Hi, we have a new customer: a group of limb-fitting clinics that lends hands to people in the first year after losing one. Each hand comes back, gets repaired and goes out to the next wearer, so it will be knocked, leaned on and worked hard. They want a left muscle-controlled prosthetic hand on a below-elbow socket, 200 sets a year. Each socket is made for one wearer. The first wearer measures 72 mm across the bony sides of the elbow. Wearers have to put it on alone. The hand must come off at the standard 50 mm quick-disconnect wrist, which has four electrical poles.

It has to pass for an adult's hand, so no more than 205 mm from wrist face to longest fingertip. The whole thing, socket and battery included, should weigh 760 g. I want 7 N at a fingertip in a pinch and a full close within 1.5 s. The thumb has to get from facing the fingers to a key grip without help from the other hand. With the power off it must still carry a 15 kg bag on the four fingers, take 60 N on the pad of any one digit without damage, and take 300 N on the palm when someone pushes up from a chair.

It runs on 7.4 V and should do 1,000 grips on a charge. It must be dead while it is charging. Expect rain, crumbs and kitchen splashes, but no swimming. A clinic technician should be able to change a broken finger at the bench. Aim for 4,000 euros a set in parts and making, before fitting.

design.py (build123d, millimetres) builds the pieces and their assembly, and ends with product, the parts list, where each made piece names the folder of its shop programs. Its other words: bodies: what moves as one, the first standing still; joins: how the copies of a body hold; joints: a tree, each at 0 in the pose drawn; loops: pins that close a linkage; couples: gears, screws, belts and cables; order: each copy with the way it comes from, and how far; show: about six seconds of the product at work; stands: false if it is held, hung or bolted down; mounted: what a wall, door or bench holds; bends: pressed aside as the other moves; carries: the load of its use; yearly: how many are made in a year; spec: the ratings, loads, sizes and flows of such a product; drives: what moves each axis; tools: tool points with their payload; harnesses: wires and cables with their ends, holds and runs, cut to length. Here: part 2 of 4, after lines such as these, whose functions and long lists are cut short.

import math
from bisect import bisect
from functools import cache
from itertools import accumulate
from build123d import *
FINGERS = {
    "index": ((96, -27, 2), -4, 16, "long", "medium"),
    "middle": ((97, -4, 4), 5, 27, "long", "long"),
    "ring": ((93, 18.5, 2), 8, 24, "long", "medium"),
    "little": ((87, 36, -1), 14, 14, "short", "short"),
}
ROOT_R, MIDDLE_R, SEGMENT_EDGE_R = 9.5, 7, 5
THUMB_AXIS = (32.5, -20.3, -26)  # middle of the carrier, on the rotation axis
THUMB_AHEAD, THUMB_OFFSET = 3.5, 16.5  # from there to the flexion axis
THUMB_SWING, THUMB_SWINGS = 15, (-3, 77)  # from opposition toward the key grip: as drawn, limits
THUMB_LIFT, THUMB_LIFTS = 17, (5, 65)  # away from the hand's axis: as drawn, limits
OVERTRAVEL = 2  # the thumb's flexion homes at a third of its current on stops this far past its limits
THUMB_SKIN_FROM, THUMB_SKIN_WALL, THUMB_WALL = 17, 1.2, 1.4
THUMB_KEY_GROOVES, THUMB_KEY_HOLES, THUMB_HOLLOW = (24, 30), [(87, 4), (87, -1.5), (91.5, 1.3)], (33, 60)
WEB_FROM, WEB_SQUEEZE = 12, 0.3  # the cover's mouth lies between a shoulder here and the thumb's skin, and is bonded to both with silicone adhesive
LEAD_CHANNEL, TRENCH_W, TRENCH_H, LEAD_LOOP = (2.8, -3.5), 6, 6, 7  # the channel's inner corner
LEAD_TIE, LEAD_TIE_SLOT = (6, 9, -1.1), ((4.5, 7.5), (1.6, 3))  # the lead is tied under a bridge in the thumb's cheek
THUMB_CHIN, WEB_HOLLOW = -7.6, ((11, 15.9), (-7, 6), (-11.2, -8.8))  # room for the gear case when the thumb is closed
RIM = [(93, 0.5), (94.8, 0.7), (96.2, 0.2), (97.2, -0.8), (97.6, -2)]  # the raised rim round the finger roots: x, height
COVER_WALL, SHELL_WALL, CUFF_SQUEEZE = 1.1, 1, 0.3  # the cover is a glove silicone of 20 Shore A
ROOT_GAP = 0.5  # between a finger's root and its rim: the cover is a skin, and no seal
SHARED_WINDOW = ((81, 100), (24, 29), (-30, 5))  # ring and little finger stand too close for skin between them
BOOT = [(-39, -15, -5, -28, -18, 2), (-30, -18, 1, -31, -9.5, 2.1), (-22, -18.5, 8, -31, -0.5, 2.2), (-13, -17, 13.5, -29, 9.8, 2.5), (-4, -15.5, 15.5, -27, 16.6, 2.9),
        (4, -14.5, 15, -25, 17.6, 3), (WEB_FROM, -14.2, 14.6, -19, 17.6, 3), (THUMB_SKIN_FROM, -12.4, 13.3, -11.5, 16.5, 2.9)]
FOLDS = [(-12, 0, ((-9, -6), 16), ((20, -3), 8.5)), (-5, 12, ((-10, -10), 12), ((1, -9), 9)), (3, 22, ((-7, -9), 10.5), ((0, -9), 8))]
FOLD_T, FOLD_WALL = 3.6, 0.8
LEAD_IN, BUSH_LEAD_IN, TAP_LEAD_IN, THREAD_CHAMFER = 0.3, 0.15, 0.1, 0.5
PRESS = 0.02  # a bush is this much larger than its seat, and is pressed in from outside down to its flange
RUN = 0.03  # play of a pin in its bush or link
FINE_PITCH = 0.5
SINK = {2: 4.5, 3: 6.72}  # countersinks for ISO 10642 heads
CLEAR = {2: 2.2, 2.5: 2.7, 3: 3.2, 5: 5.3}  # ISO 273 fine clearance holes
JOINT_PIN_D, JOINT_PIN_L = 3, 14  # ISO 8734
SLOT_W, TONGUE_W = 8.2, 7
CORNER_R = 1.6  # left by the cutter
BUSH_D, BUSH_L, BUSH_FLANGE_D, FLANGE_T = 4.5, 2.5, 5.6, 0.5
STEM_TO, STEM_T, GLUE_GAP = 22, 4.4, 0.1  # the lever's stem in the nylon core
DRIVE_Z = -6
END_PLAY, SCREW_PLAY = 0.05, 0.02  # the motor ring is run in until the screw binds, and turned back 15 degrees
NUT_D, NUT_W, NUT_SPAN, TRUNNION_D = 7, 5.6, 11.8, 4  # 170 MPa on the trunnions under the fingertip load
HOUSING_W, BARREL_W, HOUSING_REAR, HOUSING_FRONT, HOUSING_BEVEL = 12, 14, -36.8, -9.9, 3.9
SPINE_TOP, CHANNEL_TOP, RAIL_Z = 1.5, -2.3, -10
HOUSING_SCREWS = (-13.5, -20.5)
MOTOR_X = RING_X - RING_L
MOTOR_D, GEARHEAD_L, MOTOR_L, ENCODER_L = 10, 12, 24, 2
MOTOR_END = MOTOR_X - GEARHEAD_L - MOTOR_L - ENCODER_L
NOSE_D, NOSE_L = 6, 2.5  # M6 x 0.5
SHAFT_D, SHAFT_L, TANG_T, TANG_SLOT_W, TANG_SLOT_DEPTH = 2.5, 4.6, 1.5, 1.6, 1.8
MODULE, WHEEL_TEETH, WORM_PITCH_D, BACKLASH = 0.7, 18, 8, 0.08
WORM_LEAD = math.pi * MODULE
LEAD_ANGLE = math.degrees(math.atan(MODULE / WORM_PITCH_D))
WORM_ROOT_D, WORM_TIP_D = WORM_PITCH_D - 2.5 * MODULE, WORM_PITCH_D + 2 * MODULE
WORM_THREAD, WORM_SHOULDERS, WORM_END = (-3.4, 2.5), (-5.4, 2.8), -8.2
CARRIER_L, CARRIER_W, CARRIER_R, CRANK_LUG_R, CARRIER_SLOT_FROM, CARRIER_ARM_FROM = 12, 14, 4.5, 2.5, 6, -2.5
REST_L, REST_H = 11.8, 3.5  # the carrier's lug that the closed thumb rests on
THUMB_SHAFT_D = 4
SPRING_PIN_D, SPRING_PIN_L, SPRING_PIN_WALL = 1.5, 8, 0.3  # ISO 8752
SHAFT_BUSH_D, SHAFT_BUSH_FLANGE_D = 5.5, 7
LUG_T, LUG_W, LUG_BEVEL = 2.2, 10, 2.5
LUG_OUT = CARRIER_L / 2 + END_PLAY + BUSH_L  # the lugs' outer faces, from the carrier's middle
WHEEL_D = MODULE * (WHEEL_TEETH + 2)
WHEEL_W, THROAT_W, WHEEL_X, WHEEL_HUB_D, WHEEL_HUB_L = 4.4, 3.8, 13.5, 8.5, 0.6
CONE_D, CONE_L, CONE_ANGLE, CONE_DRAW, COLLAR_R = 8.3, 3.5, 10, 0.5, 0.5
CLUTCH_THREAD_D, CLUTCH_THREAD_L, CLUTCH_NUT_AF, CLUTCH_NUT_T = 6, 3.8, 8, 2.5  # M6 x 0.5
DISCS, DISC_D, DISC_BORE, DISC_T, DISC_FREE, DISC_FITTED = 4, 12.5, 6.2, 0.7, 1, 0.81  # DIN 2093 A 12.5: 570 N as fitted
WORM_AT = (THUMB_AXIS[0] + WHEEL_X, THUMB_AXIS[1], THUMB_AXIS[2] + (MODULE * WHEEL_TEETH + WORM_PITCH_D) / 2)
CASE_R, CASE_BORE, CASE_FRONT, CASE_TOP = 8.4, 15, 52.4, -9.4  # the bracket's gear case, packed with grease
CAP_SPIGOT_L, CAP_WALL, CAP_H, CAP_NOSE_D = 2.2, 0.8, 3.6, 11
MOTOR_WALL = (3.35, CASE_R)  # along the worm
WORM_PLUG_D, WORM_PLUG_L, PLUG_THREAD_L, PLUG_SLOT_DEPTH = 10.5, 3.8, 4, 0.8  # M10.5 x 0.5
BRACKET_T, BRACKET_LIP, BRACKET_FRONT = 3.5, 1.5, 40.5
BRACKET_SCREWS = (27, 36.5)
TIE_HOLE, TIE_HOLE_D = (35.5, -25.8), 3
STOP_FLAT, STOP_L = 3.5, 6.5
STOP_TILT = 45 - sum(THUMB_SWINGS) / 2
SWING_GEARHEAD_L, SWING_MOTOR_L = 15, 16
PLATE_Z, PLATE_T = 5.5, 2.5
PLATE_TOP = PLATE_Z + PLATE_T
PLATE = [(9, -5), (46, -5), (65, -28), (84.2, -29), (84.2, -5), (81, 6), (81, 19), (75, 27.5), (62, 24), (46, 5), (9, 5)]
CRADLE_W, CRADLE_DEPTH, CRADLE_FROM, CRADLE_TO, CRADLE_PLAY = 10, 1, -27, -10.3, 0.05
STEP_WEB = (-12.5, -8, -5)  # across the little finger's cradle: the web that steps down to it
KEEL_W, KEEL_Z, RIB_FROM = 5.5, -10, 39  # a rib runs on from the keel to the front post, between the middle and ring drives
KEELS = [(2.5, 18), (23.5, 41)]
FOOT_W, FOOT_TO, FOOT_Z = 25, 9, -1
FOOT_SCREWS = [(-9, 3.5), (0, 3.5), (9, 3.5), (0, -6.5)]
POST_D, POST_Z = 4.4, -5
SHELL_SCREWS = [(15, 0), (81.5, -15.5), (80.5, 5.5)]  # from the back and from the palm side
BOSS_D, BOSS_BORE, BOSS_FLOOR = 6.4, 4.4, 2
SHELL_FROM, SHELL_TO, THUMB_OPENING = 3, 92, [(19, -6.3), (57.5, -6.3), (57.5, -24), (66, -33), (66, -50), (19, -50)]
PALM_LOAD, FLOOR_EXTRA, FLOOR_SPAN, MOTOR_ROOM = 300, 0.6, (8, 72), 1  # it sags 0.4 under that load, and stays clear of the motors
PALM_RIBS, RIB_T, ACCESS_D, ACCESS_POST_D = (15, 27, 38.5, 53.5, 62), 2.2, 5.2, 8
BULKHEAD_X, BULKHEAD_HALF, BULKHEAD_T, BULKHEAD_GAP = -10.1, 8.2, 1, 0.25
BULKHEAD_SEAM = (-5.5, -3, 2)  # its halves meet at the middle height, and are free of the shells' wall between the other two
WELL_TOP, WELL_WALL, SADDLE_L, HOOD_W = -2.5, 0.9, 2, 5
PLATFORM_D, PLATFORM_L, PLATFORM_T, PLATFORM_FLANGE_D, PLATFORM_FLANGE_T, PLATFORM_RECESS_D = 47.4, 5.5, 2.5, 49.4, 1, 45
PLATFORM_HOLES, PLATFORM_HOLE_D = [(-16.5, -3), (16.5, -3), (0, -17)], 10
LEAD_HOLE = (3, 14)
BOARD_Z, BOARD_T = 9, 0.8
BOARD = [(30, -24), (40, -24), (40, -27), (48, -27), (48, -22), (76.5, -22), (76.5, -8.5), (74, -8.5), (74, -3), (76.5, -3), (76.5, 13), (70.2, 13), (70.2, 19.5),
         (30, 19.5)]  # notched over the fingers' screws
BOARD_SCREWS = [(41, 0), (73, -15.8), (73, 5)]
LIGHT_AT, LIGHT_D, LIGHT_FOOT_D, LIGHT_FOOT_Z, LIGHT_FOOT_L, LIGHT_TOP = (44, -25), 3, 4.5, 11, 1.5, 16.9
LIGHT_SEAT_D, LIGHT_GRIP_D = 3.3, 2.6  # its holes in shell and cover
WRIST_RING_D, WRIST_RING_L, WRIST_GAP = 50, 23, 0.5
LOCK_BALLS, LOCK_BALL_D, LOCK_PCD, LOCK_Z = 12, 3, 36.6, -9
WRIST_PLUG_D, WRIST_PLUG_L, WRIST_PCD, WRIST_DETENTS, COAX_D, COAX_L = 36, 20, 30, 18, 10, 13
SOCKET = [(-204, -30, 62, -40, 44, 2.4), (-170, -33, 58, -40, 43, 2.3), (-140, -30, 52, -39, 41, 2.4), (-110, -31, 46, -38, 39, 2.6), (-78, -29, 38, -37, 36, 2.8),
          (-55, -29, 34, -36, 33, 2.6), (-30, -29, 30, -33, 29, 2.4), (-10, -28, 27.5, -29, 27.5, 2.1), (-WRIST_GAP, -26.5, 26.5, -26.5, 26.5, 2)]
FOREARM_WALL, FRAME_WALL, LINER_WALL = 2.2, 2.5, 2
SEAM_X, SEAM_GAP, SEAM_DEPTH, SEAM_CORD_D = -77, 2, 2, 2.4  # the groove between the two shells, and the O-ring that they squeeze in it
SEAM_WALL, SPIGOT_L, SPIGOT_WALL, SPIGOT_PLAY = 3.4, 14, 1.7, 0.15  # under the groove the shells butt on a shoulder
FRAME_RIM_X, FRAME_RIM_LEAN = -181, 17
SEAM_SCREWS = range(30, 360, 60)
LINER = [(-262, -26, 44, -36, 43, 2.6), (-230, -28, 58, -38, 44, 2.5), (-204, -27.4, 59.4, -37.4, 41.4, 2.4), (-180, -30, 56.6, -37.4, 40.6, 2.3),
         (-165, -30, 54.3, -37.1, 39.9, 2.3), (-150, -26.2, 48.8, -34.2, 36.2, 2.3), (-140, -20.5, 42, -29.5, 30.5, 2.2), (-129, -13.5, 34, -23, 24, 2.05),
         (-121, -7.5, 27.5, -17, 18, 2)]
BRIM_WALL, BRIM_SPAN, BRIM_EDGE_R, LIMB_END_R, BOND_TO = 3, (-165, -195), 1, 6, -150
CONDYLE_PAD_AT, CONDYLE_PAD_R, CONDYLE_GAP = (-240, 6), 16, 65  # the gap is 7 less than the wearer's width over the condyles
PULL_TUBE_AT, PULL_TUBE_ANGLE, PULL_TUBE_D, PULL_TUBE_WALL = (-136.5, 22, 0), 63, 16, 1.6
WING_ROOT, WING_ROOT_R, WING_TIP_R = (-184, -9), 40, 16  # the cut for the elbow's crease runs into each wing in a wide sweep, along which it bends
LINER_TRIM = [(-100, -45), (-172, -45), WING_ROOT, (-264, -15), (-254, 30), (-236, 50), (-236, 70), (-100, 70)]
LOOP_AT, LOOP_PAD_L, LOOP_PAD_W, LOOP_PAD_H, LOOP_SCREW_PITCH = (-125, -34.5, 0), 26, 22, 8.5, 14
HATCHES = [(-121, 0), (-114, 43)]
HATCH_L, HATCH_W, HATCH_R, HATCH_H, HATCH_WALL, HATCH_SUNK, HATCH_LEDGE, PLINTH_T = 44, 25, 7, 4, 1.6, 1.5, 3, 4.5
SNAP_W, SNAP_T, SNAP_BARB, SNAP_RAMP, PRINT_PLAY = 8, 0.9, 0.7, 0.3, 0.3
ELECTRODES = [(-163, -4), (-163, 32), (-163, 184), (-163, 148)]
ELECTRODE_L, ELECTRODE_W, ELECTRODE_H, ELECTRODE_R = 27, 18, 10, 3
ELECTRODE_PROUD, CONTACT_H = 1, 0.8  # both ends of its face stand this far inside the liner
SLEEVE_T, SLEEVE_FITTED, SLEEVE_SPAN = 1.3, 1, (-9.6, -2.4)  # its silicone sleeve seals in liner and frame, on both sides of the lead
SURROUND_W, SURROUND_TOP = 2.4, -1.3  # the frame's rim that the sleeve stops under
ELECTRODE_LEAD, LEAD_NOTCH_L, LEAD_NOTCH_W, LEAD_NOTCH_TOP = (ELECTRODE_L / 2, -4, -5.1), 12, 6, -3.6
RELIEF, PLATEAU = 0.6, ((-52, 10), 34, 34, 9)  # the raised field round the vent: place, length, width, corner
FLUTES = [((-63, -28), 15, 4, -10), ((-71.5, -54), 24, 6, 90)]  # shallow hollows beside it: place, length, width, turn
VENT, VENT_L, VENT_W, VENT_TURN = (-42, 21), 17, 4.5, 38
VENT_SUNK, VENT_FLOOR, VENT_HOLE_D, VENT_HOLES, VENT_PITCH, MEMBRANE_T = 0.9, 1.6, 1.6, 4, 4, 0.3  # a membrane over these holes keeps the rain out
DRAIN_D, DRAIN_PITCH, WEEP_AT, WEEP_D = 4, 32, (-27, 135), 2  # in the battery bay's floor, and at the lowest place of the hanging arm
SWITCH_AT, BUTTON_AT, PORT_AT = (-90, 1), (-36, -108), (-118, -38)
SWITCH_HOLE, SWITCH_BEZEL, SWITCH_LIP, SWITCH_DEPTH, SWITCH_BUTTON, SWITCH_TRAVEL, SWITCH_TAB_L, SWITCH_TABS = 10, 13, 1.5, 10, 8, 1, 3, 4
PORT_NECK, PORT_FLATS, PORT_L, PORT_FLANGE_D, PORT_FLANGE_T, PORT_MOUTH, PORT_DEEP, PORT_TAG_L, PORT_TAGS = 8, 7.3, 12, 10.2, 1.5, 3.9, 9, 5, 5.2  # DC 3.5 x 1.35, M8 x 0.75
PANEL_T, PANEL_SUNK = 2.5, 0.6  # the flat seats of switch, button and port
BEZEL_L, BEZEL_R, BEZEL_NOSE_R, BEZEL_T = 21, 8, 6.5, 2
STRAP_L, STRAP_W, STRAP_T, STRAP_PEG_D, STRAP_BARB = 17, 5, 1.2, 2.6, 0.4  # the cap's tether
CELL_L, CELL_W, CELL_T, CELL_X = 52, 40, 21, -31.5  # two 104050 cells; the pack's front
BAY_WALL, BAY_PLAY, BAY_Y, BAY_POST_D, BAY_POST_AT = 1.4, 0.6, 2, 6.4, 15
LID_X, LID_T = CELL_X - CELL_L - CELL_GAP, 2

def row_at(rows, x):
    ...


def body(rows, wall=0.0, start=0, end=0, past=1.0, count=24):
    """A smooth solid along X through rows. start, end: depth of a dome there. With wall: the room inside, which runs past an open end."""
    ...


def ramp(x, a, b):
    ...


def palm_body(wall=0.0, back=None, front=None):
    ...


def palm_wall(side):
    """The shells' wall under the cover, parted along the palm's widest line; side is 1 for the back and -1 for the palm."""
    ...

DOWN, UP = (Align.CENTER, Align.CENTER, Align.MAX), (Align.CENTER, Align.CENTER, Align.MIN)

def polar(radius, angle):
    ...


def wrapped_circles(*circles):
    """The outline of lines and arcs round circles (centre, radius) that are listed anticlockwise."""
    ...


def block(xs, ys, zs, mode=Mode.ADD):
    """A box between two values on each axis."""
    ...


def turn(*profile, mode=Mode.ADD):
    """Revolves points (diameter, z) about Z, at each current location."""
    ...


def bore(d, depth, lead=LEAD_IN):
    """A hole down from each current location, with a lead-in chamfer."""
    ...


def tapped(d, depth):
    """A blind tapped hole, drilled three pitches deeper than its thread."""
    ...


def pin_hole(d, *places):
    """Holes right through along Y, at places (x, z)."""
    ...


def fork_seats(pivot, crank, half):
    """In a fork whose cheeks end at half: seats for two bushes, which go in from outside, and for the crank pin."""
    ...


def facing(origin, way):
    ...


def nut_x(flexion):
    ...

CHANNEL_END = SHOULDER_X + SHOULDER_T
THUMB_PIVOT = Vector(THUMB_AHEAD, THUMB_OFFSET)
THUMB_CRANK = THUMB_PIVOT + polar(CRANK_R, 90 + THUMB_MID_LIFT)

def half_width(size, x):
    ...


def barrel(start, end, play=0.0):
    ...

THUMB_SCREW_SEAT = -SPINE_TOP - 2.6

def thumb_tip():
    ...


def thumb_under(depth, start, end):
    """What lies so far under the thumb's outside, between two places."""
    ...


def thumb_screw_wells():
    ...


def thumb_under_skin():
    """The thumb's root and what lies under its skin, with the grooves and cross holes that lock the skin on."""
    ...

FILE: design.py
@cache
def make_thumb_body():
    """X runs to the tip and Z to the nail; the drive lies in it with its knuckle at the origin."""
    half, motor_end, cheek = BARREL_W / 2 + PRINT_PLAY, 0.5 - MOTOR_END, CARRIER_W / 2 + 0.4
    with BuildPart() as thumb:
        add(thumb_under_skin())
        with BuildSketch(Plane.YZ):  # the housing's pocket
            top = half - DRIVE_Z
            Polygon((-half, -SPINE_TOP), (half, -SPINE_TOP), (half, top - HOUSING_BEVEL), (half - HOUSING_BEVEL, top), (HOUSING_BEVEL - half, top), (-half, top - HOUSING_BEVEL), align=None)
        extrude(amount=-MOTOR_X, both=True, mode=Mode.SUBTRACT)
        with BuildSketch(Plane.YZ.offset(-HOUSING_REAR)):  # the motor's, with a trench for its leads
            with Locations((0, -DRIVE_Z)):
                Circle(MOTOR_D / 2 + 0.3)
            RectangleRounded(TRENCH_W, TRENCH_H, 2)
        extrude(amount=motor_end + HOUSING_REAR, mode=Mode.SUBTRACT)
        with BuildSketch(Plane.YZ.offset(motor_end)):  # where they turn back
            with Locations((0, -DRIVE_Z / 2)):
                RectangleRounded(TRENCH_W, TRENCH_H - DRIVE_Z, 2)
        extrude(amount=LEAD_LOOP, mode=Mode.SUBTRACT)
        add(thumb_under(THUMB_SKIN_WALL + THUMB_WALL, *THUMB_HOLLOW), mode=Mode.SUBTRACT)
        # they are taped to motor and housing first, and this open channel beside the screws slides over them
        block((0, -MOTOR_X), (LEAD_CHANNEL[0], HOUSING_W / 2), (LEAD_CHANNEL[1], 0), Mode.SUBTRACT)
        with BuildSketch(Plane.XZ):  # room for the carrier's fork
            Polygon((-12, -14), (-HOUSING_FRONT + 2, -14), (-HOUSING_FRONT, -SPINE_TOP), (-HOUSING_FRONT, 10), (-12, 10), align=None)
        extrude(amount=cheek, both=True, mode=Mode.SUBTRACT)
        block((0, REST_L + 0.4), (-cheek, 0.4 - SLOT_W / 2), (-14, 0.4), Mode.SUBTRACT)  # and for its lug
        block((-12, WEB_FROM - 1.5), (LEAD_CHANNEL[0], 15), (-14, 0), Mode.SUBTRACT)  # the leads' way out at the side
        block(LEAD_TIE_SLOT[0], (0, 15), LEAD_TIE_SLOT[1], Mode.SUBTRACT)
        block((0, WEB_FROM + 1), (-15, 15), (-14, THUMB_CHIN), Mode.SUBTRACT)
        block((-12, -3), (-15, 15), (8, 20), Mode.SUBTRACT)
        with Locations(*[(-x, 0, THUMB_SCREW_SEAT) for x in HOUSING_SCREWS]):
            Cylinder(CLEAR[2] / 2, 4, align=UP, mode=Mode.SUBTRACT)
        add(thumb_screw_wells(), mode=Mode.SUBTRACT)
    return thumb.part


def make_thumb_skin():
    with BuildPart() as skin:
        add(thumb_tip())
        add(thumb_under_skin(), mode=Mode.SUBTRACT)
        add(thumb_screw_wells(), mode=Mode.SUBTRACT)
    return skin.part


def make_thumb_carrier():
    """The rotation axis is X; the flexion axis lies above it, along Y."""
    with BuildPart() as carrier:
        with BuildSketch(Plane.XZ):
            Rectangle(CARRIER_L, 2 * CARRIER_R)
            Polygon((CARRIER_ARM_FROM, 0), (CARRIER_L / 2, 0), (CARRIER_L / 2, THUMB_OFFSET), (THUMB_AHEAD - CARRIER_R, THUMB_OFFSET), align=None)
            add(wrapped_circles((THUMB_PIVOT, CARRIER_R), (THUMB_CRANK, CRANK_LUG_R)))
        extrude(amount=CARRIER_W / 2, both=True)
        block((-CARRIER_L, CARRIER_L), (-SLOT_W / 2, SLOT_W / 2), (CARRIER_SLOT_FROM, 2 * THUMB_OFFSET), Mode.SUBTRACT)
        with Locations(Pos(THUMB_AHEAD, 0, THUMB_OFFSET) * Rot(0, OVERTRAVEL - THUMB_LIFTS[0], 0)):  # the drive housing's wall lands on this lug
            block((0, REST_L), (-CARRIER_W / 2, -SLOT_W / 2), (-REST_H, 0))
        with Locations(Pos(CARRIER_L / 2, 0, 0) * Rot(-STOP_TILT, 0, 0)):  # the stop's flat
            block((-STOP_L, 0), (-CARRIER_W, CARRIER_W), (-CARRIER_W, -STOP_FLAT), Mode.SUBTRACT)
        fork_seats(THUMB_PIVOT, THUMB_CRANK, CARRIER_W / 2)
        with Locations(facing((CARRIER_L / 2, 0, 0), (1, 0, 0))):
            bore(THUMB_SHAFT_D, CARRIER_L)
        with Locations(facing((0, CARRIER_W / 2, 0), (0, 1, 0))):
            bore(SPRING_PIN_D, CARRIER_W)
    return carrier.part


CONE_FROM, WHEEL_FRONT = WHEEL_X - WHEEL_W / 2, WHEEL_X + WHEEL_W / 2 + WHEEL_HUB_L
CLUTCH_NUT_AT = WHEEL_FRONT + DISCS * DISC_FITTED
THUMB_SHAFT_SPAN, COLLAR_FROM = (-LUG_OUT - FLANGE_T, round(CLUTCH_NUT_AT + CLUTCH_NUT_T + 0.4, 1)), LUG_OUT + FLANGE_T + COLLAR_R


def on_cone(along):
    """Diameter and place on the shaft of the clutch's cone, so far from the wheel's rear face."""
    return CONE_D - 2 * along * math.tan(math.radians(CONE_ANGLE)), CONE_FROM + along


def inside_corner(shaft, z):
    """The edge where a journal meets its shoulder."""
    return shaft.edges().filter_by(GeomType.CIRCLE).filter_by_position(Axis.Z, z - 0.1, z + 0.1).sort_by(SortBy.RADIUS)[0]


def make_thumb_shaft():
    (rear, front), journal, wide, narrow = THUMB_SHAFT_SPAN, THUMB_SHAFT_D - RUN, on_cone(-0.5), on_cone(CONE_L)
    with BuildPart() as shaft:
        turn((0, rear), (journal - 2 * LEAD_IN, rear), (journal, rear + LEAD_IN), (journal, COLLAR_FROM), (wide[0], COLLAR_FROM), wide, narrow,
             (CLUTCH_THREAD_D, narrow[1]), (CLUTCH_THREAD_D, front - LEAD_IN), (CLUTCH_THREAD_D - 2 * LEAD_IN, front), (0, front))
        fillet(inside_corner(shaft, COLLAR_FROM), COLLAR_R)
        pin_hole(SPRING_PIN_D, (0, 0))
    return shaft.part


def throat_rise(z):
    """How far the teeth stand out toward the worm, z from the wheel's middle."""
    return WORM_TIP_D / 2 - math.sqrt((WORM_TIP_D / 2) ** 2 - min(abs(z), THROAT_W / 2) ** 2)


def tooth_gap(z):
    """The involute gap's section at z, turned by the lead angle. Its floor is gashed straight, and its flanks are hollow to the worm."""
    pitch_r, pressure, rise = MODULE * WHEEL_TEETH / 2, math.radians(20), throat_rise(z)
    base_r, root_r = pitch_r * math.cos(pressure), pitch_r - 1.25 * MODULE
    middle = z * math.tan(math.radians(LEAD_ANGLE)) / pitch_r + math.pi / WHEEL_TEETH

    def flank(r, side):
        roll = math.acos(min(base_r / r, 1))
        half = (WORM_LEAD / 2 + BACKLASH - 2 * rise * math.tan(pressure)) / (2 * pitch_r) - math.tan(pressure) + pressure + math.tan(roll) - roll
        return polar(r, math.degrees(middle + side * half)) + Vector(0, 0, z)

    radii = (base_r, pitch_r + MODULE / 2, WHEEL_D / 2 + 0.16)
    return Wire([*(Edge.make_line(flank(r, -1), flank(r, 1)) for r in (root_r, radii[-1])), *(Edge.make_line(flank(root_r, side), flank(radii[0], side)) for side in (-1, 1)),
                 *(Edge.make_three_point_arc(*(flank(r, side) for r in radii)) for side in (-1, 1))])


WHEEL_BORE = [(CONE_D, -WHEEL_W / 2), *((d, CONE_L + CONE_DRAW - WHEEL_W / 2) for d in (on_cone(CONE_L + CONE_DRAW)[0], CLUTCH_THREAD_D + 0.1))]


def make_worm_wheel():
    """A throated wheel, its middle on z = 0, round the clutch's cone."""
    half, front = WHEEL_W / 2, WHEEL_W / 2 + WHEEL_HUB_L
    gap = Solid.make_loft([tooth_gap(THROAT_W * k / 4) for k in range(-2, 3)])
    gap = gap.fuse(*[Solid.make_loft([tooth_gap(side * z) for z in (THROAT_W / 2, half + 0.1)]) for side in (-1, 1)])  # the gash's ends lead the grease in
    with BuildPart() as wheel:
        turn(*WHEEL_BORE, (WHEEL_BORE[-1][0], front), (WHEEL_HUB_D, front), (WHEEL_HUB_D, half), (WHEEL_D, half), (WHEEL_D, -half))
        with PolarLocations(0, WHEEL_TEETH):
            add(gap, mode=Mode.SUBTRACT)
    return wheel.part


WORM_FLANK = math.tan(math.radians(20))
WORM_GROOVE_FLOOR = WORM_LEAD / 2 - 2.5 * MODULE * WORM_FLANK
WORM_NECK_D = WORM_ROOT_D - 0.05
WORM_TANG_END = MOTOR_WALL[1] - NOSE_L - 0.5


def make_worm():
    """Single start, right-handed; the wheel meshes on +X at z = 0."""
    root, out = WORM_ROOT_D / 2, WORM_TIP_D / 2 + 0.1
    floor, mouth = WORM_GROOVE_FLOOR / 2, WORM_GROOVE_FLOOR / 2 + (out - root) * WORM_FLANK
    groove = Solid.sweep(Face(Wire.make_polygon([(root, 0, -floor), (out, 0, -mouth), (out, 0, mouth), (root, 0, floor)])),
                         Edge.make_helix(WORM_LEAD, WORM_LEAD, WORM_PITCH_D / 2), is_frenet=True)
    small, large, neck = JOINT_PIN_D - RUN, THUMB_SHAFT_D - RUN, WORM_NECK_D
    with BuildPart() as worm:
        turn((0, WORM_END), (small - 2 * LEAD_IN, WORM_END), (small, WORM_END + LEAD_IN), (small, WORM_SHOULDERS[0]), (neck, WORM_SHOULDERS[0]), (neck, WORM_THREAD[0]),
             (WORM_TIP_D, WORM_THREAD[0]), (WORM_TIP_D, WORM_THREAD[1]), (neck, WORM_THREAD[1]), (neck, WORM_SHOULDERS[1]), (large, WORM_SHOULDERS[1]),
             (large, WORM_TANG_END - LEAD_IN), (large - 2 * LEAD_IN, WORM_TANG_END), (0, WORM_TANG_END))
        fillet(inside_corner(worm, WORM_SHOULDERS[0]), COLLAR_R)
        for k in range(-3, 2):
            add(Pos(0, 0, k * WORM_LEAD) * groove, mode=Mode.SUBTRACT)
        with Locations((0, 0, WORM_TANG_END)):
            Box(2 * large, TANG_SLOT_W, TANG_SLOT_DEPTH, align=DOWN, mode=Mode.SUBTRACT)
    return worm.part


def make_worm_plug():
    """A threaded bronze bearing that sets the worm's end play with its upper face."""
    with BuildPart() as plug:
        Cylinder(WORM_PLUG_D / 2, WORM_PLUG_L, align=UP)
        chamfer(plug.edges().group_by(Axis.Z)[-1], THREAD_CHAMFER)
        with Locations((0, 0, WORM_PLUG_L)):
            bore(JOINT_PIN_D, WORM_PLUG_L, COLLAR_R)
        Box(2 * WORM_PLUG_D, TANG_SLOT_W, PLUG_SLOT_DEPTH, align=UP, mode=Mode.SUBTRACT)
    return plug.part


def make_thumb_bracket():
    """A plate under the keel, with a lug behind the carrier and the gear case in front of it."""
    x, y, z = THUMB_AXIS
    rear, case, plate = x - LUG_OUT, x + LUG_OUT - LUG_T, KEEL_Z - BRACKET_T
    keel = (KEEL_W + CRADLE_PLAY) / 2
    with BuildPart() as bracket:
        block((rear, rear + LUG_T), (y - LUG_W / 2, y + LUG_W / 2), (z - LUG_W / 2, KEEL_Z))
        chamfer(bracket.edges().filter_by(Axis.X).group_by(Axis.Z)[0], LUG_BEVEL)
        block((x + CARRIER_L / 2 - STOP_L + 0.4, case), (y + STOP_FLAT, y + CASE_R), (z + STOP_FLAT, plate))  # the stop block
        with BuildSketch(Plane.YZ.offset(case)):
            with Locations((y, z)):
                Circle(CASE_R)
                Rectangle(2 * CASE_R, CASE_TOP - z, align=(Align.CENTER, Align.MIN))
        extrude(amount=CASE_FRONT - case)
        block((rear, BRACKET_FRONT), (y - LUG_W / 2, keel + BRACKET_LIP), (plate, KEEL_Z))
        block((rear, BRACKET_FRONT), (-keel - BRACKET_LIP, -keel), (KEEL_Z, CASE_TOP))  # a lip that stops on the keel's side
        block((TIE_HOLE[0] - TIE_HOLE_D, case), (y - CASE_R, y), (plate, KEEL_Z))  # an ear for the thumb lead's tie
        with Locations((*TIE_HOLE, KEEL_Z)):
            Cylinder(TIE_HOLE_D / 2, BRACKET_T, align=DOWN, mode=Mode.SUBTRACT)
        with Locations(facing((CASE_FRONT, y, z), (1, 0, 0))):
            bore(CASE_BORE, CASE_FRONT - case - LUG_T, BUSH_LEAD_IN)
        with Locations(facing((case + LUG_T, y, z), (1, 0, 0)), facing((rear, y, z), (-1, 0, 0))):
            bore(SHAFT_BUSH_D, LUG_T, BUSH_LEAD_IN)
        with Locations(facing((WORM_AT[0], y + CASE_R, WORM_AT[2]), (0, 1, 0))):
            Cylinder(NOSE_D / 2, NOSE_L + 0.05, align=DOWN, mode=Mode.SUBTRACT)
            Cylinder(SHAFT_BUSH_D / 2, CASE_R, align=DOWN, mode=Mode.SUBTRACT)
        with Locations(facing((WORM_AT[0], y - CASE_R, WORM_AT[2]), (0, -1, 0))):
            bore(WORM_PLUG_D, PLUG_THREAD_L, TAP_LEAD_IN)
            Cylinder((WORM_PLUG_D - FINE_PITCH) / 2, CASE_R + MOTOR_WALL[0], align=DOWN, mode=Mode.SUBTRACT)
        with Locations(*[(at, 0, KEEL_Z) for at in BRACKET_SCREWS]):
            Cylinder(CLEAR[2.5] / 2, BRACKET_T, align=DOWN, mode=Mode.SUBTRACT)
    return bracket.part


CAP_SPIGOT = [(CASE_BORE + 2 * PRESS - 2 * LEAD_IN, -CAP_SPIGOT_L), (CASE_BORE + 2 * PRESS, LEAD_IN - CAP_SPIGOT_L), (CASE_BORE + 2 * PRESS, 0), (2 * CASE_R, 0)]
CAP_DOME = [(CAP_NOSE_D, CAP_H), (2 * CASE_R, FLANGE_T)]
CAP_ROOM = [(CASE_BORE - 2 * CAP_WALL, -CAP_SPIGOT_L), (CASE_BORE - 2 * CAP_WALL, 1), (CAP_NOSE_D - 1, CAP_H - CAP_WALL)]


def make_gear_cap():
    """Shuts the gear case over the clutch; its flange's seat lies on z = 0."""
    with BuildPart() as cap:
        turn((0, CAP_H), *CAP_DOME, *CAP_SPIGOT[::-1], *CAP_ROOM, (0, CAP_H - CAP_WALL))
    return cap.part


# ---------------------------------------------------------------- palm

KNUCKLES = {name: Pos(at) * Rot(0, 0, fan) for name, (at, fan, *_) in FINGERS.items()}
CARRIER = Pos(THUMB_AXIS) * Rot(180 - THUMB_SWING, 0, 0)
THUMB_FRAME = CARRIER * Pos(THUMB_AHEAD, 0, THUMB_OFFSET) * Rot(0, -THUMB_LIFT, 0)
WRIST_SCREWS = [tuple(polar(WRIST_PCD / 2, 45 + 90 * k))[:2] for k in range(4)]
BACK_SEATS = [Pos(*at, PLATE_TOP) for at in SHELL_SCREWS]
PALM_SEATS = [facing((*at, z), (0, 0, -1)) for at, z in zip(SHELL_SCREWS, (KEEL_Z, POST_Z, POST_Z))]
M2_DEPTH, M25_DEPTH, M3_DEPTH = 5, 6.5, 7.5


def make_chassis():
    along = (CRADLE_FROM, CRADLE_TO)
    with BuildPart() as chassis:
        with BuildSketch(Plane.XY.offset(PLATE_Z)):
            Polygon(*PLATE, align=None)
        extrude(amount=PLATE_T)
        block((PLATFORM_T, FOOT_TO), (-FOOT_W / 2, FOOT_W / 2), (FOOT_Z, PLATE_TOP))
        block((PLATFORM_T, KEELS[-1][1]), (-KEEL_W / 2, KEEL_W / 2), (POST_Z, PLATE_TOP))
        with BuildSketch(Plane.XY.offset(POST_Z)):  # the rib, which ends in one of the front posts
            add(wrapped_circles((SHELL_SCREWS[2], POST_D / 2), ((RIB_FROM, 0), KEEL_W / 2)))
            with Locations(SHELL_SCREWS[1]):
                Circle(POST_D / 2)
        extrude(amount=PLATE_Z - POST_Z)
        for span in KEELS:
            block(span, (-KEEL_W / 2, KEEL_W / 2), (KEEL_Z, PLATE_TOP))
        for name, knuckle in KNUCKLES.items():  # a cradle for each drive
            top = PLATE_TOP - knuckle.position.Z
            with Locations(knuckle):
                if name == "middle":  # its wall runs into the rib
                    block((CRADLE_FROM, CRADLE_FROM + CRADLE_W), (0, CRADLE_W), (SPINE_TOP - CRADLE_DEPTH, top))
                if name == "little":
                    web = (CRADLE_FROM, BULKHEAD_X - BULKHEAD_T - PRINT_PLAY)
                    block(web, STEP_WEB[::2], (FINGERS["ring"][0][2] + SPINE_TOP - CRADLE_DEPTH - knuckle.position.Z, top))
                    block(web, STEP_WEB[1:], (SPINE_TOP - CRADLE_DEPTH, top))
                    top = SPINE_TOP + PLATE_T
                block(along, (-CRADLE_W / 2, CRADLE_W / 2), (SPINE_TOP - CRADLE_DEPTH, top))
        with Locations(*KNUCKLES.values()):
            block((HOUSING_REAR - 1, 0), (-(TONGUE_W + CRADLE_PLAY) / 2, (TONGUE_W + CRADLE_PLAY) / 2), (-1, SPINE_TOP), Mode.SUBTRACT)
        with Locations(*[(x, y, BOARD_Z) for x, y in BOARD_SCREWS]):
            Cylinder(POST_D / 2, BOARD_Z - PLATE_TOP, align=DOWN)
        with Locations(*housing_screw_seats().values()):
            CounterSinkHole(CLEAR[2] / 2, SINK[2] / 2, 6, 90)
        with Locations(*[(x, y, BOARD_Z) for x, y in BOARD_SCREWS], *BACK_SEATS, *PALM_SEATS):
            tapped(2, M2_DEPTH)
        with Locations(*[facing((x, 0, KEEL_Z), (0, 0, -1)) for x in BRACKET_SCREWS]):
            tapped(2.5, M25_DEPTH)
        with Locations(*[facing((PLATFORM_T, y, z), (-1, 0, 0)) for y, z in FOOT_SCREWS]):
            tapped(3, M3_DEPTH)
    return chassis.part


def housing_screw_seats():
    """Where the heads of the drives' screws lie in the chassis."""
    return {(name, x): knuckle * Pos(x, 0, SPINE_TOP + PLATE_T if name == "little" else PLATE_TOP - knuckle.position.Z) for name, knuckle in KNUCKLES.items() for x in HOUSING_SCREWS}


def make_wrist_platform():
    """Z is the hand's axis, and X and Y are the hand's Y and Z."""
    with BuildPart() as platform:
        Cylinder(PLATFORM_D / 2, PLATFORM_L, align=UP)
        chamfer(platform.edges().group_by(Axis.Z)[-1], LEAD_IN)
        Cylinder(PLATFORM_FLANGE_D / 2, PLATFORM_FLANGE_T, align=UP)
        with Locations((0, 0, PLATFORM_T)):
            Cylinder(PLATFORM_RECESS_D / 2, PLATFORM_L, align=UP, mode=Mode.SUBTRACT)
        with Locations(*[facing((x, y, 0), (0, 0, -1)) for x, y in FOOT_SCREWS]):
            CounterSinkHole(CLEAR[3] / 2, SINK[3] / 2, PLATFORM_T, 90)
        for places, d in ((WRIST_SCREWS, CLEAR[2.5]), ([*PLATFORM_HOLES, LEAD_HOLE], PLATFORM_HOLE_D)):
            with Locations(*places):
                Hole(d / 2)
    return platform.part


def finger_windows(gap=ROOT_GAP):
    """The room that each finger's root sweeps."""
    windows = []
    for name, knuckle in KNUCKLES.items():
        reach = ROOT_R + gap
        with BuildPart() as window:
            half = half_width(FINGERS[name][3], -2) + gap
            block((-reach, 2 * reach), (-half, half), (-3 * reach, reach))
            fillet(window.edges().filter_by(Axis.Y).group_by(Axis.X)[0].sort_by(Axis.Z)[-1], reach)
            sides = window.faces().sort_by(Axis.Y)
            fillet([e for e in sides[0].edges() + sides[-1].edges() if e.center().X < 2 * reach - 1 and e.center().Z > 1 - 3 * reach], SEGMENT_EDGE_R)
        windows.append(knuckle * window.part.solid())
    return windows


def boot_folds(wall=0.0):
    """The folds' outside or, with wall, the room in them."""
    folds = []
    for height, slope, *circles in FOLDS:
        with BuildPart() as fold:
            with BuildSketch():
                add(wrapped_circles(*[(centre, radius - wall) for centre, radius in circles]))
            extrude(amount=FOLD_T / 2 - wall, both=True)
            fillet(fold.edges().filter_by(Axis.Z, reverse=True), FOLD_T / 2 - wall - 0.2)
        folds.append(THUMB_FRAME * Pos(0, 0, height) * Rot(0, slope, 0) * fold.part.solid())
    return folds


@cache
def cover_outside():
    return palm_body().fuse(THUMB_FRAME * body(BOOT, start=3)).fuse(*boot_folds())


@cache
def cover_room():
    """The room inside the cover, with the groove that forms its cuff bead."""
    with BuildPart() as room:
        add(palm_body(COVER_WALL, -3, RIM[-1][0] - 2))
        add(THUMB_FRAME * body(BOOT[:-1], COVER_WALL, start=3, past=0))
        add(boot_folds(FOLD_WALL))
        with Locations(THUMB_FRAME):
            block(*WEB_HOLLOW)
        with Locations(Plane.YZ):
            bead_d, bead_end = PLATFORM_D - 2 * CUFF_SQUEEZE, SHELL_FROM + CUFF_SQUEEZE
            turn((bead_d, PLATFORM_FLANGE_T), (60, PLATFORM_FLANGE_T), (60, bead_end), (bead_d, bead_end), mode=Mode.SUBTRACT)
    return room.part


def cover_openings():
    *apart, ring, little = finger_windows()
    with BuildPart() as shared:
        add([ring, little])
        block(*SHARED_WINDOW)
    light = Solid.make_cylinder(LIGHT_GRIP_D / 2, 12, Plane((*LIGHT_AT, LIGHT_FOOT_Z)))
    return [*apart, shared.part.solid(), THUMB_FRAME * thumb_under(THUMB_SKIN_WALL + WEB_SQUEEZE, WEB_FROM - 2, THUMB_SKIN_FROM + 2), light]


def make_palm_cover():
    with BuildPart() as cover:
        add(cover_outside())
        add(cover_room(), mode=Mode.SUBTRACT)
        add(cover_openings(), mode=Mode.SUBTRACT)
    return cover.part


def in_shell():
    """What ends in the middle of the shells' wall."""
    return palm_body(COVER_WALL + SHELL_WALL / 2, 0, SHELL_TO + 1)


def before_knuckles():
    """The outline of all that lies in front of the shells."""
    edge = [(knuckle * Pos(BULKHEAD_X, side * BULKHEAD_HALF, 0)).position for knuckle in KNUCKLES.values() for side in (-1, 1)]
    edge[0], edge[-1] = 2 * edge[0] - edge[1], 2 * edge[-1] - edge[-2]
    return Face(Wire.make_polygon([(SHELL_TO + 20, edge[0].Y), (SHELL_TO + 20, edge[-1].Y), *((p.X, p.Y) for p in edge[::-1])]))


def behind_knuckles(thickness, start, side):
    """A wall along the shells' front edge, from a height up (side 1) or down."""
    with BuildSketch() as wall:
        add(before_knuckles())
        offset(amount=thickness, kind=Kind.INTERSECTION)
        add(before_knuckles(), mode=Mode.SUBTRACT)
    return Solid.extrude(Pos(0, 0, start) * wall.face(), (0, 0, side * 30))


def bulkhead(side):
    low, seam, high = BULKHEAD_SEAM
    with BuildPart() as half:
        for room, edge in ((in_shell(), high if side > 0 else low), (palm_body(COVER_WALL + SHELL_WALL + GLUE_GAP, 0, SHELL_TO + 1), seam)):
            add(behind_knuckles(BULKHEAD_T, edge, side) & room)
        for name, knuckle in KNUCKLES.items():  # it fits round each housing and its cradle
            top = (knuckle.inverse() * housing_screw_seats()[name, HOUSING_SCREWS[0]]).position.Z
            with Locations(knuckle):
                for width, height in ((HOUSING_W, 0), (CRADLE_W, top)):
                    block((CRADLE_FROM, 0), (-width / 2 - BULKHEAD_GAP, width / 2 + BULKHEAD_GAP), (RAIL_Z - BULKHEAD_GAP, height + BULKHEAD_GAP), Mode.SUBTRACT)
    return half.part


def screw_hood():
    """In a finger's frame: it stands on the bulkhead between the two links, round the nut of the open finger and the screw's tip."""
    inside, centre = NUT_D / 2 + PRINT_PLAY, nut_x(0)
    outside, top = inside + WELL_WALL, CHANNEL_TOP - BULKHEAD_GAP - DRIVE_Z
    with BuildPart() as hood:
        with BuildSketch(Plane.XZ.shift_origin((centre, 0, DRIVE_Z))):
            with BuildLine():
                RadiusArc((0, -inside), (inside, 0), -inside)
                Polyline((inside, 0), (inside, top), (outside, top), (outside, 0))
                RadiusArc((outside, 0), polar(outside, -45), outside)
                Polyline(polar(outside, -45), (BULKHEAD_X - centre, -outside - 0.6), (0, -outside - 0.6), (0, -inside))
            make_face()
        extrude(amount=HOOD_W / 2, both=True)
    return hood.part

def palm_ribs():
    """Cross ribs, a spine that bears on the chassis' rib, two posts that bear on the thumb bracket, and the wells, whose saddles bear on the housings."""
    inside = HOUSING_W / 2 + BULKHEAD_GAP
    start, end = Vector(RIB_FROM, 0), Vector(SHELL_SCREWS[2])
    with BuildPart() as ribs:
        for x in PALM_RIBS:
            block((x - RIB_T / 2, x + RIB_T / 2), (-45, 45), (-45, KEEL_Z))
        for x in BRACKET_SCREWS:
            with Locations((x, 0, KEEL_Z)):
                Cylinder(ACCESS_POST_D / 2, 30, align=DOWN)
        block((KEELS[1][0] - 1, KEELS[1][1]), (-45, ACCESS_POST_D / 2 + 1), (KEEL_Z - BRACKET_T, 0), Mode.SUBTRACT)
        with BuildSketch(Plane.XY.offset(POST_Z)):
            add(wrapped_circles((start + (end - start) * ((PALM_RIBS[3] - start.X) / (end - start).X), RIB_T / 2 + 0.1), (end, RIB_T / 2 + 0.1)))
        extrude(amount=-40)
        for knuckle in KNUCKLES.values():
            with Locations(knuckle):
                block((CHANNEL_END - SADDLE_L, BULKHEAD_X - BULKHEAD_T / 2), (-inside - WELL_WALL, inside + WELL_WALL), (-40, WELL_TOP))
        for knuckle in KNUCKLES.values():
            with Locations(knuckle):
                block((CHANNEL_END, 0), (-inside, inside), (-45, 0), Mode.SUBTRACT)
                add(Pos(0, 0, BULKHEAD_GAP) * barrel(MOTOR_X - 1, CHANNEL_END + CORNER_R / 2, BULKHEAD_GAP), mode=Mode.SUBTRACT)
                with Locations(facing((MOTOR_X, 0, DRIVE_Z), (-1, 0, 0))):
                    Cylinder(MOTOR_D / 2 + MOTOR_ROOM, MOTOR_X - MOTOR_END + RIB_T, align=UP, mode=Mode.SUBTRACT)
        add(behind_knuckles(BULKHEAD_T + GLUE_GAP, BULKHEAD_SEAM[1], 1), mode=Mode.SUBTRACT)
        add(in_shell(), mode=Mode.INTERSECT)
    return ribs.part


def shell_half(side, places):
    """side: 1 for the back, -1 for the palm. Its bosses stand on the chassis at places."""
    with BuildPart() as bosses:
        with Locations(*places):
            Cylinder(BOSS_D / 2, 30, align=UP)
        if side > 0:
            with Locations((*LIGHT_AT, LIGHT_FOOT_Z + LIGHT_FOOT_L)):
                Cylinder(LIGHT_SEAT_D / 2 + SHELL_WALL, 10, align=UP)
        add(in_shell(), mode=Mode.INTERSECT)
    with BuildPart() as shell:
        add(palm_wall(side))
        extrude(before_knuckles(), 30, both=True, mode=Mode.SUBTRACT)
        add(bosses.part)
        add(bulkhead(side))
        if side > 0:
            with Locations((*LIGHT_AT, LIGHT_FOOT_Z)):
                Cylinder(LIGHT_SEAT_D / 2, 12, align=UP, mode=Mode.SUBTRACT)
        else:
            add(palm_ribs())
            with BuildSketch() as opening:
                Polygon(*THUMB_OPENING[::-1], align=None)
                fillet(opening.vertices(), 4)
            extrude(amount=-50, mode=Mode.SUBTRACT)
            add([knuckle * screw_hood() for knuckle in KNUCKLES.values()])
            with Locations(facing(WORM_AT, (0, 1, 0))):
                Cylinder(MOTOR_D / 2 + MOTOR_ROOM, CASE_R + SWING_GEARHEAD_L + SWING_MOTOR_L + ENCODER_L + MOTOR_ROOM, align=UP, mode=Mode.SUBTRACT)
            with Locations(*[(x, 0, KEEL_Z) for x in BRACKET_SCREWS]):  # the way to the thumb bracket's screws
                Cylinder(ACCESS_D / 2, 30, align=DOWN, mode=Mode.SUBTRACT)
        with Locations(*places):
            Cylinder(CLEAR[2] / 2 + 0.1, 30, align=UP, mode=Mode.SUBTRACT)
            with Locations((0, 0, BOSS_FLOOR)):
                Cylinder(BOSS_BORE / 2, 30, align=UP, mode=Mode.SUBTRACT)
    return shell.part


def make_back_shell():
    return shell_half(1, BACK_SEATS)


def make_palm_shell():
    return shell_half(-1, PALM_SEATS)


def make_light_guide():
    with BuildPart() as guide:
        Cylinder(LIGHT_FOOT_D / 2, LIGHT_FOOT_L, align=UP)
        Cylinder(LIGHT_D / 2, LIGHT_TOP - LIGHT_FOOT_Z, align=UP)
        chamfer(guide.edges().group_by(Axis.Z)[-1], LEAD_IN)
    return guide.part


def make_control_board():
    with BuildPart() as board:
        with BuildSketch() as outline:
            Polygon(*BOARD, align=None)
            fillet(outline.vertices(), 1)
            with Locations(*BOARD_SCREWS):
                Circle(CLEAR[2] / 2, mode=Mode.SUBTRACT)
        extrude(amount=BOARD_T)
    return board.part


def make_wrist_plug():
    with BuildPart() as plug:
        Cylinder(WRIST_PLUG_D / 2, WRIST_PLUG_L, align=DOWN)
        chamfer(plug.edges().group_by(Axis.Z)[0], 1)
        with Locations((0, 0, LOCK_Z)):
            Torus(LOCK_PCD / 2, LOCK_BALL_D / 2 + END_PLAY, mode=Mode.SUBTRACT)  # the ring's locking balls run here
        with Locations((0, 0, 4 - WRIST_PLUG_L)):
            with PolarLocations(WRIST_PLUG_D / 2, WRIST_DETENTS):
                Cylinder(1.5, 2, rotation=(0, 90, 0), mode=Mode.SUBTRACT)
        with Locations(facing((0, 0, -WRIST_PLUG_L), (0, 0, -1))):
            bore(COAX_D + 0.1, COAX_L)
        with Locations(*WRIST_SCREWS):
            bore(2.5, M25_DEPTH, TAP_LEAD_IN)
    return plug.part


def make_wrist_ring():
    back, floor = -WRIST_GAP - WRIST_RING_L, -WRIST_PLUG_L - 0.05
    with BuildPart() as ring:
        with Locations((0, 0, -WRIST_GAP)):
            Cylinder(WRIST_RING_D / 2, WRIST_RING_L, align=DOWN)
            chamfer(ring.edges().group_by(Axis.Z)[0], 1)
            bore(WRIST_PLUG_D + 0.1, -floor - WRIST_GAP, 1)
        for z in (-7, -15):  # grooves that key the resin
            turn((WRIST_RING_D - 2, z), (WRIST_RING_D, z), (WRIST_RING_D, z - 2), (WRIST_RING_D - 2, z - 2), mode=Mode.SUBTRACT)
        with Locations((0, 0, LOCK_Z)):
            with PolarLocations(LOCK_PCD / 2, LOCK_BALLS, 15):
                Sphere(LOCK_BALL_D / 2)  # they give way as the plug goes in, then lock
        with Locations((0, 0, floor)):
            Cylinder(COAX_D / 2, COAX_L - 0.5, align=UP)  # the coaxial contact plug
        with Locations((0, 0, back)):
            Box(4, 10, 2, align=DOWN)
    return ring.part


# ---------------------------------------------------------------- socket

@cache
def socket_body(wall=0.0):
    return body(SOCKET, wall)


def socket_length(wall, start, end):
    return socket_body(wall).split(Plane.YZ.offset(start), Keep.TOP).split(Plane.YZ.offset(end), Keep.BOTTOM)


def surface_point(rows, x, angle):
    _, y0, y1, z0, z1, n = row_at(rows, x)
    way = polar(1, angle)
    reach = (abs(2 * way.Y / (y1 - y0)) ** n + abs(2 * way.X / (z1 - z0)) ** n) ** (-1 / n)
    return Vector(x, (y0 + y1) / 2 + reach * way.Y, (z0 + z1) / 2 + reach * way.X)


def on_socket(x, angle):
    """The place on the socket's outside: Z points out of it, and X toward the hand."""
    along, around = (surface_point(SOCKET, x + dx, angle + da) - surface_point(SOCKET, x - dx, angle - da) for dx, da in ((5, 0), (0, 5)))
    return Location(Plane(surface_point(SOCKET, x, angle), x_dir=along, z_dir=along.cross(around)))


def on_liner(x, angle, length):
    """Likewise on the liner, in the middle of a chord of this length."""
    rear, front = (surface_point(LINER, x + side * length / 2, angle) for side in (-1, 1))
    around = surface_point(LINER, x, angle + 5) - surface_point(LINER, x, angle - 5)
    return Location(Plane((rear + front) / 2, x_dir=front - rear, z_dir=(front - rear).cross(around)))


HATCH_SEATS = [on_socket(*at) * Pos(0, 0, -HATCH_SUNK) for at in HATCHES]
ELECTRODE_SEATS = [on_liner(*at, ELECTRODE_L) * Pos(0, 0, ELECTRODE_H - LINER_WALL - ELECTRODE_PROUD) for at in ELECTRODES]
PULL_TUBE = facing(PULL_TUBE_AT, polar(1, PULL_TUBE_ANGLE))
VENT_SEAT = on_socket(*VENT) * Pos(0, 0, -VENT_SUNK) * Rot(0, 0, VENT_TURN)
SWITCH_SEAT, BUTTON_SEAT, PORT_SEAT = (on_socket(*at) * Pos(0, 0, -PANEL_SUNK) for at in (SWITCH_AT, BUTTON_AT, PORT_AT))
SEAM_SEATS = [on_socket(SEAM_X + SPIGOT_L / 2, angle) * Pos(0, 0, -0.3) for angle in SEAM_SCREWS]
LOOP_SEAT = Location(Plane(LOOP_AT, x_dir=(1, 0, 0), z_dir=(0, -1, 0)))
LOOP_SEATS = [LOOP_SEAT * Pos(side * LOOP_SCREW_PITCH / 2, 0, 0) for side in (-1, 1)]
INSERT_SUNK, INSERT_D, INSERT_L = SEAM_WALL + 0.1, 4, 4
BAY = Plane((LID_X, BAY_Y, 0), x_dir=(0, 0, -1), z_dir=(-1, 0, 0))  # the battery bay's mouth
BAY_POSTS = [(0, side * BAY_POST_AT) for side in (-1, 1)]
BAY_SIZE = (CELL_W + 2 * BAY_PLAY, CELL_T + 2 * BAY_PLAY)


def panel(seat, d):
    """A round flat of even thickness in the socket's wall."""
    with Locations(seat):
        Cylinder(d / 2 + 1, PANEL_T, align=DOWN)
        Cylinder(d / 2, 5, align=UP, mode=Mode.SUBTRACT)
        with Locations((0, 0, -PANEL_T)):
            Cylinder(d / 2, 3, align=DOWN, mode=Mode.SUBTRACT)


def make_forearm_shell():
    ring_back = -WRIST_GAP - WRIST_RING_L
    with BuildPart() as room:
        add(socket_body(FOREARM_WALL))
        split(bisect_by=Plane.YZ.offset(ring_back - 2), keep=Keep.BOTTOM)
        split(bisect_by=Plane.YZ.offset(SEAM_X + SPIGOT_L), keep=Keep.TOP)
        add(socket_length(SEAM_WALL, SEAM_X - 1, SEAM_X + SPIGOT_L + 0.5))
        block((SEAM_X + SPIGOT_L + 1, CELL_X + BAY_WALL), (-50, 50), (-1, 1), Mode.SUBTRACT)  # ribs that carry the battery bay
    with BuildPart() as plateau:
        with BuildSketch(Plane(on_socket(*PLATEAU[0]))):
            RectangleRounded(*PLATEAU[1:])
        extrude(amount=10, both=True)
        add(socket_body(-RELIEF), mode=Mode.INTERSECT)
    with BuildPart() as flutes:
        for at, length, width, angle in FLUTES:
            with BuildSketch(Plane(on_socket(*at))):
                SlotOverall(length, width, rotation=angle)
            extrude(amount=8, both=True)
        add(socket_body(RELIEF), mode=Mode.SUBTRACT)
    with BuildPart() as shell:
        add(socket_body())
        split(bisect_by=Plane.YZ.offset(SEAM_X), keep=Keep.TOP)
        add(plateau.part)
        add(flutes.part, mode=Mode.SUBTRACT)
        add(room.part, mode=Mode.SUBTRACT)
        with Locations(Plane.YZ.offset(-WRIST_GAP)):
            bore(WRIST_RING_D + PRINT_PLAY, WRIST_RING_L)
            Cylinder(WRIST_RING_D / 2 - 3, WRIST_RING_L + 3, align=DOWN, mode=Mode.SUBTRACT)
        with BuildSketch(BAY):  # battery bay
            RectangleRounded(BAY_SIZE[0] + 2 * BAY_WALL, BAY_SIZE[1] + 2 * BAY_WALL, 3 + BAY_WALL)
            with Locations(*BAY_POSTS):
                Circle(BAY_POST_D / 2)
        extrude(amount=LID_X - CELL_X - BAY_WALL)
        with BuildSketch(BAY):
            RectangleRounded(*BAY_SIZE, 3)
        extrude(amount=LID_X - CELL_X, mode=Mode.SUBTRACT)
        with Locations(*[Location(BAY) * Pos(*at) for at in BAY_POSTS]):
            bore(1.7, 7)
        panel(BUTTON_SEAT, SWITCH_BEZEL + 1)
        with Locations(BUTTON_SEAT):
            bore(SWITCH_HOLE, 5)
        for grown, depth, mode in ((2, -VENT_FLOOR, Mode.ADD), (0, 5, Mode.SUBTRACT)):
            with BuildSketch(Plane(VENT_SEAT)):
                SlotOverall(VENT_L + grown, VENT_W + grown)
            extrude(amount=depth, mode=mode)
        with Locations(VENT_SEAT):
            with GridLocations(VENT_PITCH, 0, VENT_HOLES, 1):
                Cylinder(VENT_HOLE_D / 2, 3 * VENT_FLOOR, mode=Mode.SUBTRACT)
        with Locations(BAY.offset(LID_X - CELL_X)):
            with GridLocations(DRAIN_PITCH, 0, 2, 1):
                Cylinder(DRAIN_D / 2, 3 * BAY_WALL, mode=Mode.SUBTRACT)
        with Locations(on_socket(*WEEP_AT)):
            Cylinder(WEEP_D / 2, 3 * FOREARM_WALL, mode=Mode.SUBTRACT)
        with Locations(*SEAM_SEATS):
            Cylinder(3.2, 2, align=UP, mode=Mode.SUBTRACT)
            Cylinder(CLEAR[3] / 2 + 0.1, 8, mode=Mode.SUBTRACT)
    return shell.part


def bezel_outline(grown=0.0):
    return wrapped_circles(((0, 0), BEZEL_R + grown), ((BEZEL_L, 0), BEZEL_NOSE_R + grown))


def round_electrodes(grown, top):
    """A prism round each electrode, from inside the liner to a height."""
    with BuildSketch() as outline:
        RectangleRounded(ELECTRODE_L + 2 * grown, ELECTRODE_W + 2 * grown, ELECTRODE_R + grown)
    return [seat * Solid.extrude(Pos(0, 0, top) * outline.face(), (0, 0, -ELECTRODE_H - 2 - top)) for seat in ELECTRODE_SEATS]


def make_socket_frame():
    window = (HATCH_L - 2 * HATCH_LEDGE, HATCH_W - 2 * HATCH_LEDGE, HATCH_R - HATCH_LEDGE)
    groove = SEAM_X - SEAM_GAP
    with BuildPart() as hollow:
        add(socket_length(FRAME_WALL, BOND_TO, groove - 2))
        with Locations(PULL_TUBE):
            Cylinder(PULL_TUBE_D / 2 + PULL_TUBE_WALL, 50, align=UP, mode=Mode.SUBTRACT)
    with BuildPart() as frame:
        add(socket_body())
        split(bisect_by=Plane.YZ.offset(groove), keep=Keep.BOTTOM)
        add(hollow.part, mode=Mode.SUBTRACT)
        add(socket_length(SEAM_DEPTH, groove - 1, SEAM_X))
        add(socket_length(SEAM_WALL + SPIGOT_PLAY, SEAM_X - 1, SEAM_X + SPIGOT_L))
        add(socket_length(SEAM_WALL + SPIGOT_PLAY + SPIGOT_WALL, groove - 3, SEAM_X + SPIGOT_L + 1), mode=Mode.SUBTRACT)
        split(bisect_by=Plane((FRAME_RIM_X, 0, 0), z_dir=polar(1, FRAME_RIM_LEAN)), keep=Keep.TOP)
        with Locations(*[seat * Pos(0, 0, -INSERT_SUNK) for seat in SEAM_SEATS]):
            with Locations((0, 0, -1)):
                Cylinder(INSERT_D, INSERT_L, align=DOWN)
            Cylinder(INSERT_D / 2, 4 * INSERT_L, mode=Mode.SUBTRACT)
        with BuildSketch(Plane(LOOP_SEAT)):  # the shoulder loop's pad, with blind holes that keep the rain out
            RectangleRounded(LOOP_PAD_L, LOOP_PAD_W, 4)
        extrude(amount=-LOOP_PAD_H)
        with Locations(*LOOP_SEATS):
            Cylinder(INSERT_D / 2, INSERT_L + 2, align=DOWN, mode=Mode.SUBTRACT)
        for seat in HATCH_SEATS:
            with BuildSketch(Plane(seat)):
                RectangleRounded(HATCH_L + 2, HATCH_W + 2, HATCH_R + 1)
            extrude(amount=-PLINTH_T)
            with BuildSketch(Plane(seat)):
                RectangleRounded(HATCH_L + 1, HATCH_W + 1, HATCH_R + 0.5)
            extrude(amount=5, mode=Mode.SUBTRACT)
        with BuildSketch(*[Plane(seat) for seat in HATCH_SEATS]):
            RectangleRounded(*window)
        extrude(amount=-PLINTH_T - 2, mode=Mode.SUBTRACT)
        add(round_electrodes(SURROUND_W, SURROUND_TOP))
        add(body(LINER, -GLUE_GAP, past=GLUE_GAP, count=36), mode=Mode.SUBTRACT)
        with Locations(PULL_TUBE):
            Cylinder(PULL_TUBE_D / 2, 50, align=UP, mode=Mode.SUBTRACT)
        add(round_electrodes(SLEEVE_FITTED, SLEEVE_SPAN[1]), mode=Mode.SUBTRACT)
        add(round_electrodes(PRINT_PLAY, ELECTRODE_H), mode=Mode.SUBTRACT)
        with Locations(*[seat * Pos(*ELECTRODE_LEAD[:2], LEAD_NOTCH_TOP) for seat in ELECTRODE_SEATS]):  # the way of each lead and its plug
            Box(LEAD_NOTCH_L, LEAD_NOTCH_W, ELECTRODE_H, align=(Align.MIN, Align.CENTER, Align.MAX), mode=Mode.SUBTRACT)
        panel(SWITCH_SEAT, SWITCH_BEZEL + 1)
        with Locations(SWITCH_SEAT):
            bore(SWITCH_HOLE, 5)
        for grown, depth, mode in ((1, -PANEL_T, Mode.ADD), (PRINT_PLAY, 5, Mode.SUBTRACT)):  # the flat under the charge port's bezel
            with BuildSketch(Plane(PORT_SEAT)):
                add(bezel_outline(grown))
            extrude(amount=depth, mode=mode)
        with Locations(PORT_SEAT):
            bore(PORT_NECK + PRINT_PLAY, 5)
            with Locations((0, 0, -PANEL_T)):
                Cylinder(BEZEL_R, 3, align=DOWN, mode=Mode.SUBTRACT)
            with Locations((BEZEL_L, 0, 0)):
                bore(3 + PRINT_PLAY, 5)
            with Locations((-STRAP_L, 0, BEZEL_T)):  # a boss for the cap's tether
                Cylinder(STRAP_W / 2 + 1, BEZEL_T, align=DOWN)
                bore(STRAP_PEG_D, PANEL_T)
                with Locations((0, 0, -PANEL_T)):
                    Cylinder(STRAP_PEG_D / 2 + 2 * STRAP_BARB, 3, align=DOWN, mode=Mode.SUBTRACT)
    return frame.part


def limb():
    """The room inside the liner, whose wall thickens toward the brim."""
    rows = [(x, y0 + more, y1 - more, z0 + more, z1 - more, n) for x, y0, y1, z0, z1, n in LINER for more in [(BRIM_WALL - LINER_WALL) * ramp(x, *BRIM_SPAN)]]
    middle = sum(row_at(LINER, CONDYLE_PAD_AT[0])[3:5]) / 2
    with BuildPart() as room:
        add(body([*rows[:-1], row_at(LINER, LINER[-1][0] - LINER_WALL - 1)], LINER_WALL, count=36))
        fillet(room.faces().sort_by(Axis.X)[-1].edges(), LIMB_END_R)
        with Locations(*[(*CONDYLE_PAD_AT, middle + side * (CONDYLE_GAP / 2 + CONDYLE_PAD_R)) for side in (-1, 1)]):
            Sphere(CONDYLE_PAD_R, rotation=(90, 0, 0), mode=Mode.SUBTRACT)
    return room.part


def make_liner():
    with BuildPart() as liner:
        add(body(LINER, count=36))
        add(limb(), mode=Mode.SUBTRACT)
        with BuildSketch() as brim:
            Polygon(*LINER_TRIM, align=None)
            fillet([v for v in brim.vertices() if v.X < WING_ROOT[0] - WING_ROOT_R and v.Y < 60], WING_TIP_R)
            fillet(brim.vertices().sort_by_distance(WING_ROOT)[0], WING_ROOT_R)
        extrude(amount=70, both=True, mode=Mode.INTERSECT)
        cut = liner.faces().filter_by(lambda f: f.geom_type in (GeomType.PLANE, GeomType.CYLINDER) and f.center().X < BRIM_SPAN[0]).edges()
        fillet([edge for edge in cut if edge.geom_type != GeomType.LINE], BRIM_EDGE_R)
        add(round_electrodes(SLEEVE_FITTED, 0), mode=Mode.SUBTRACT)
        with Locations(PULL_TUBE):
            Cylinder(PULL_TUBE_D / 2, 50, align=UP, mode=Mode.SUBTRACT)
    return liner.part
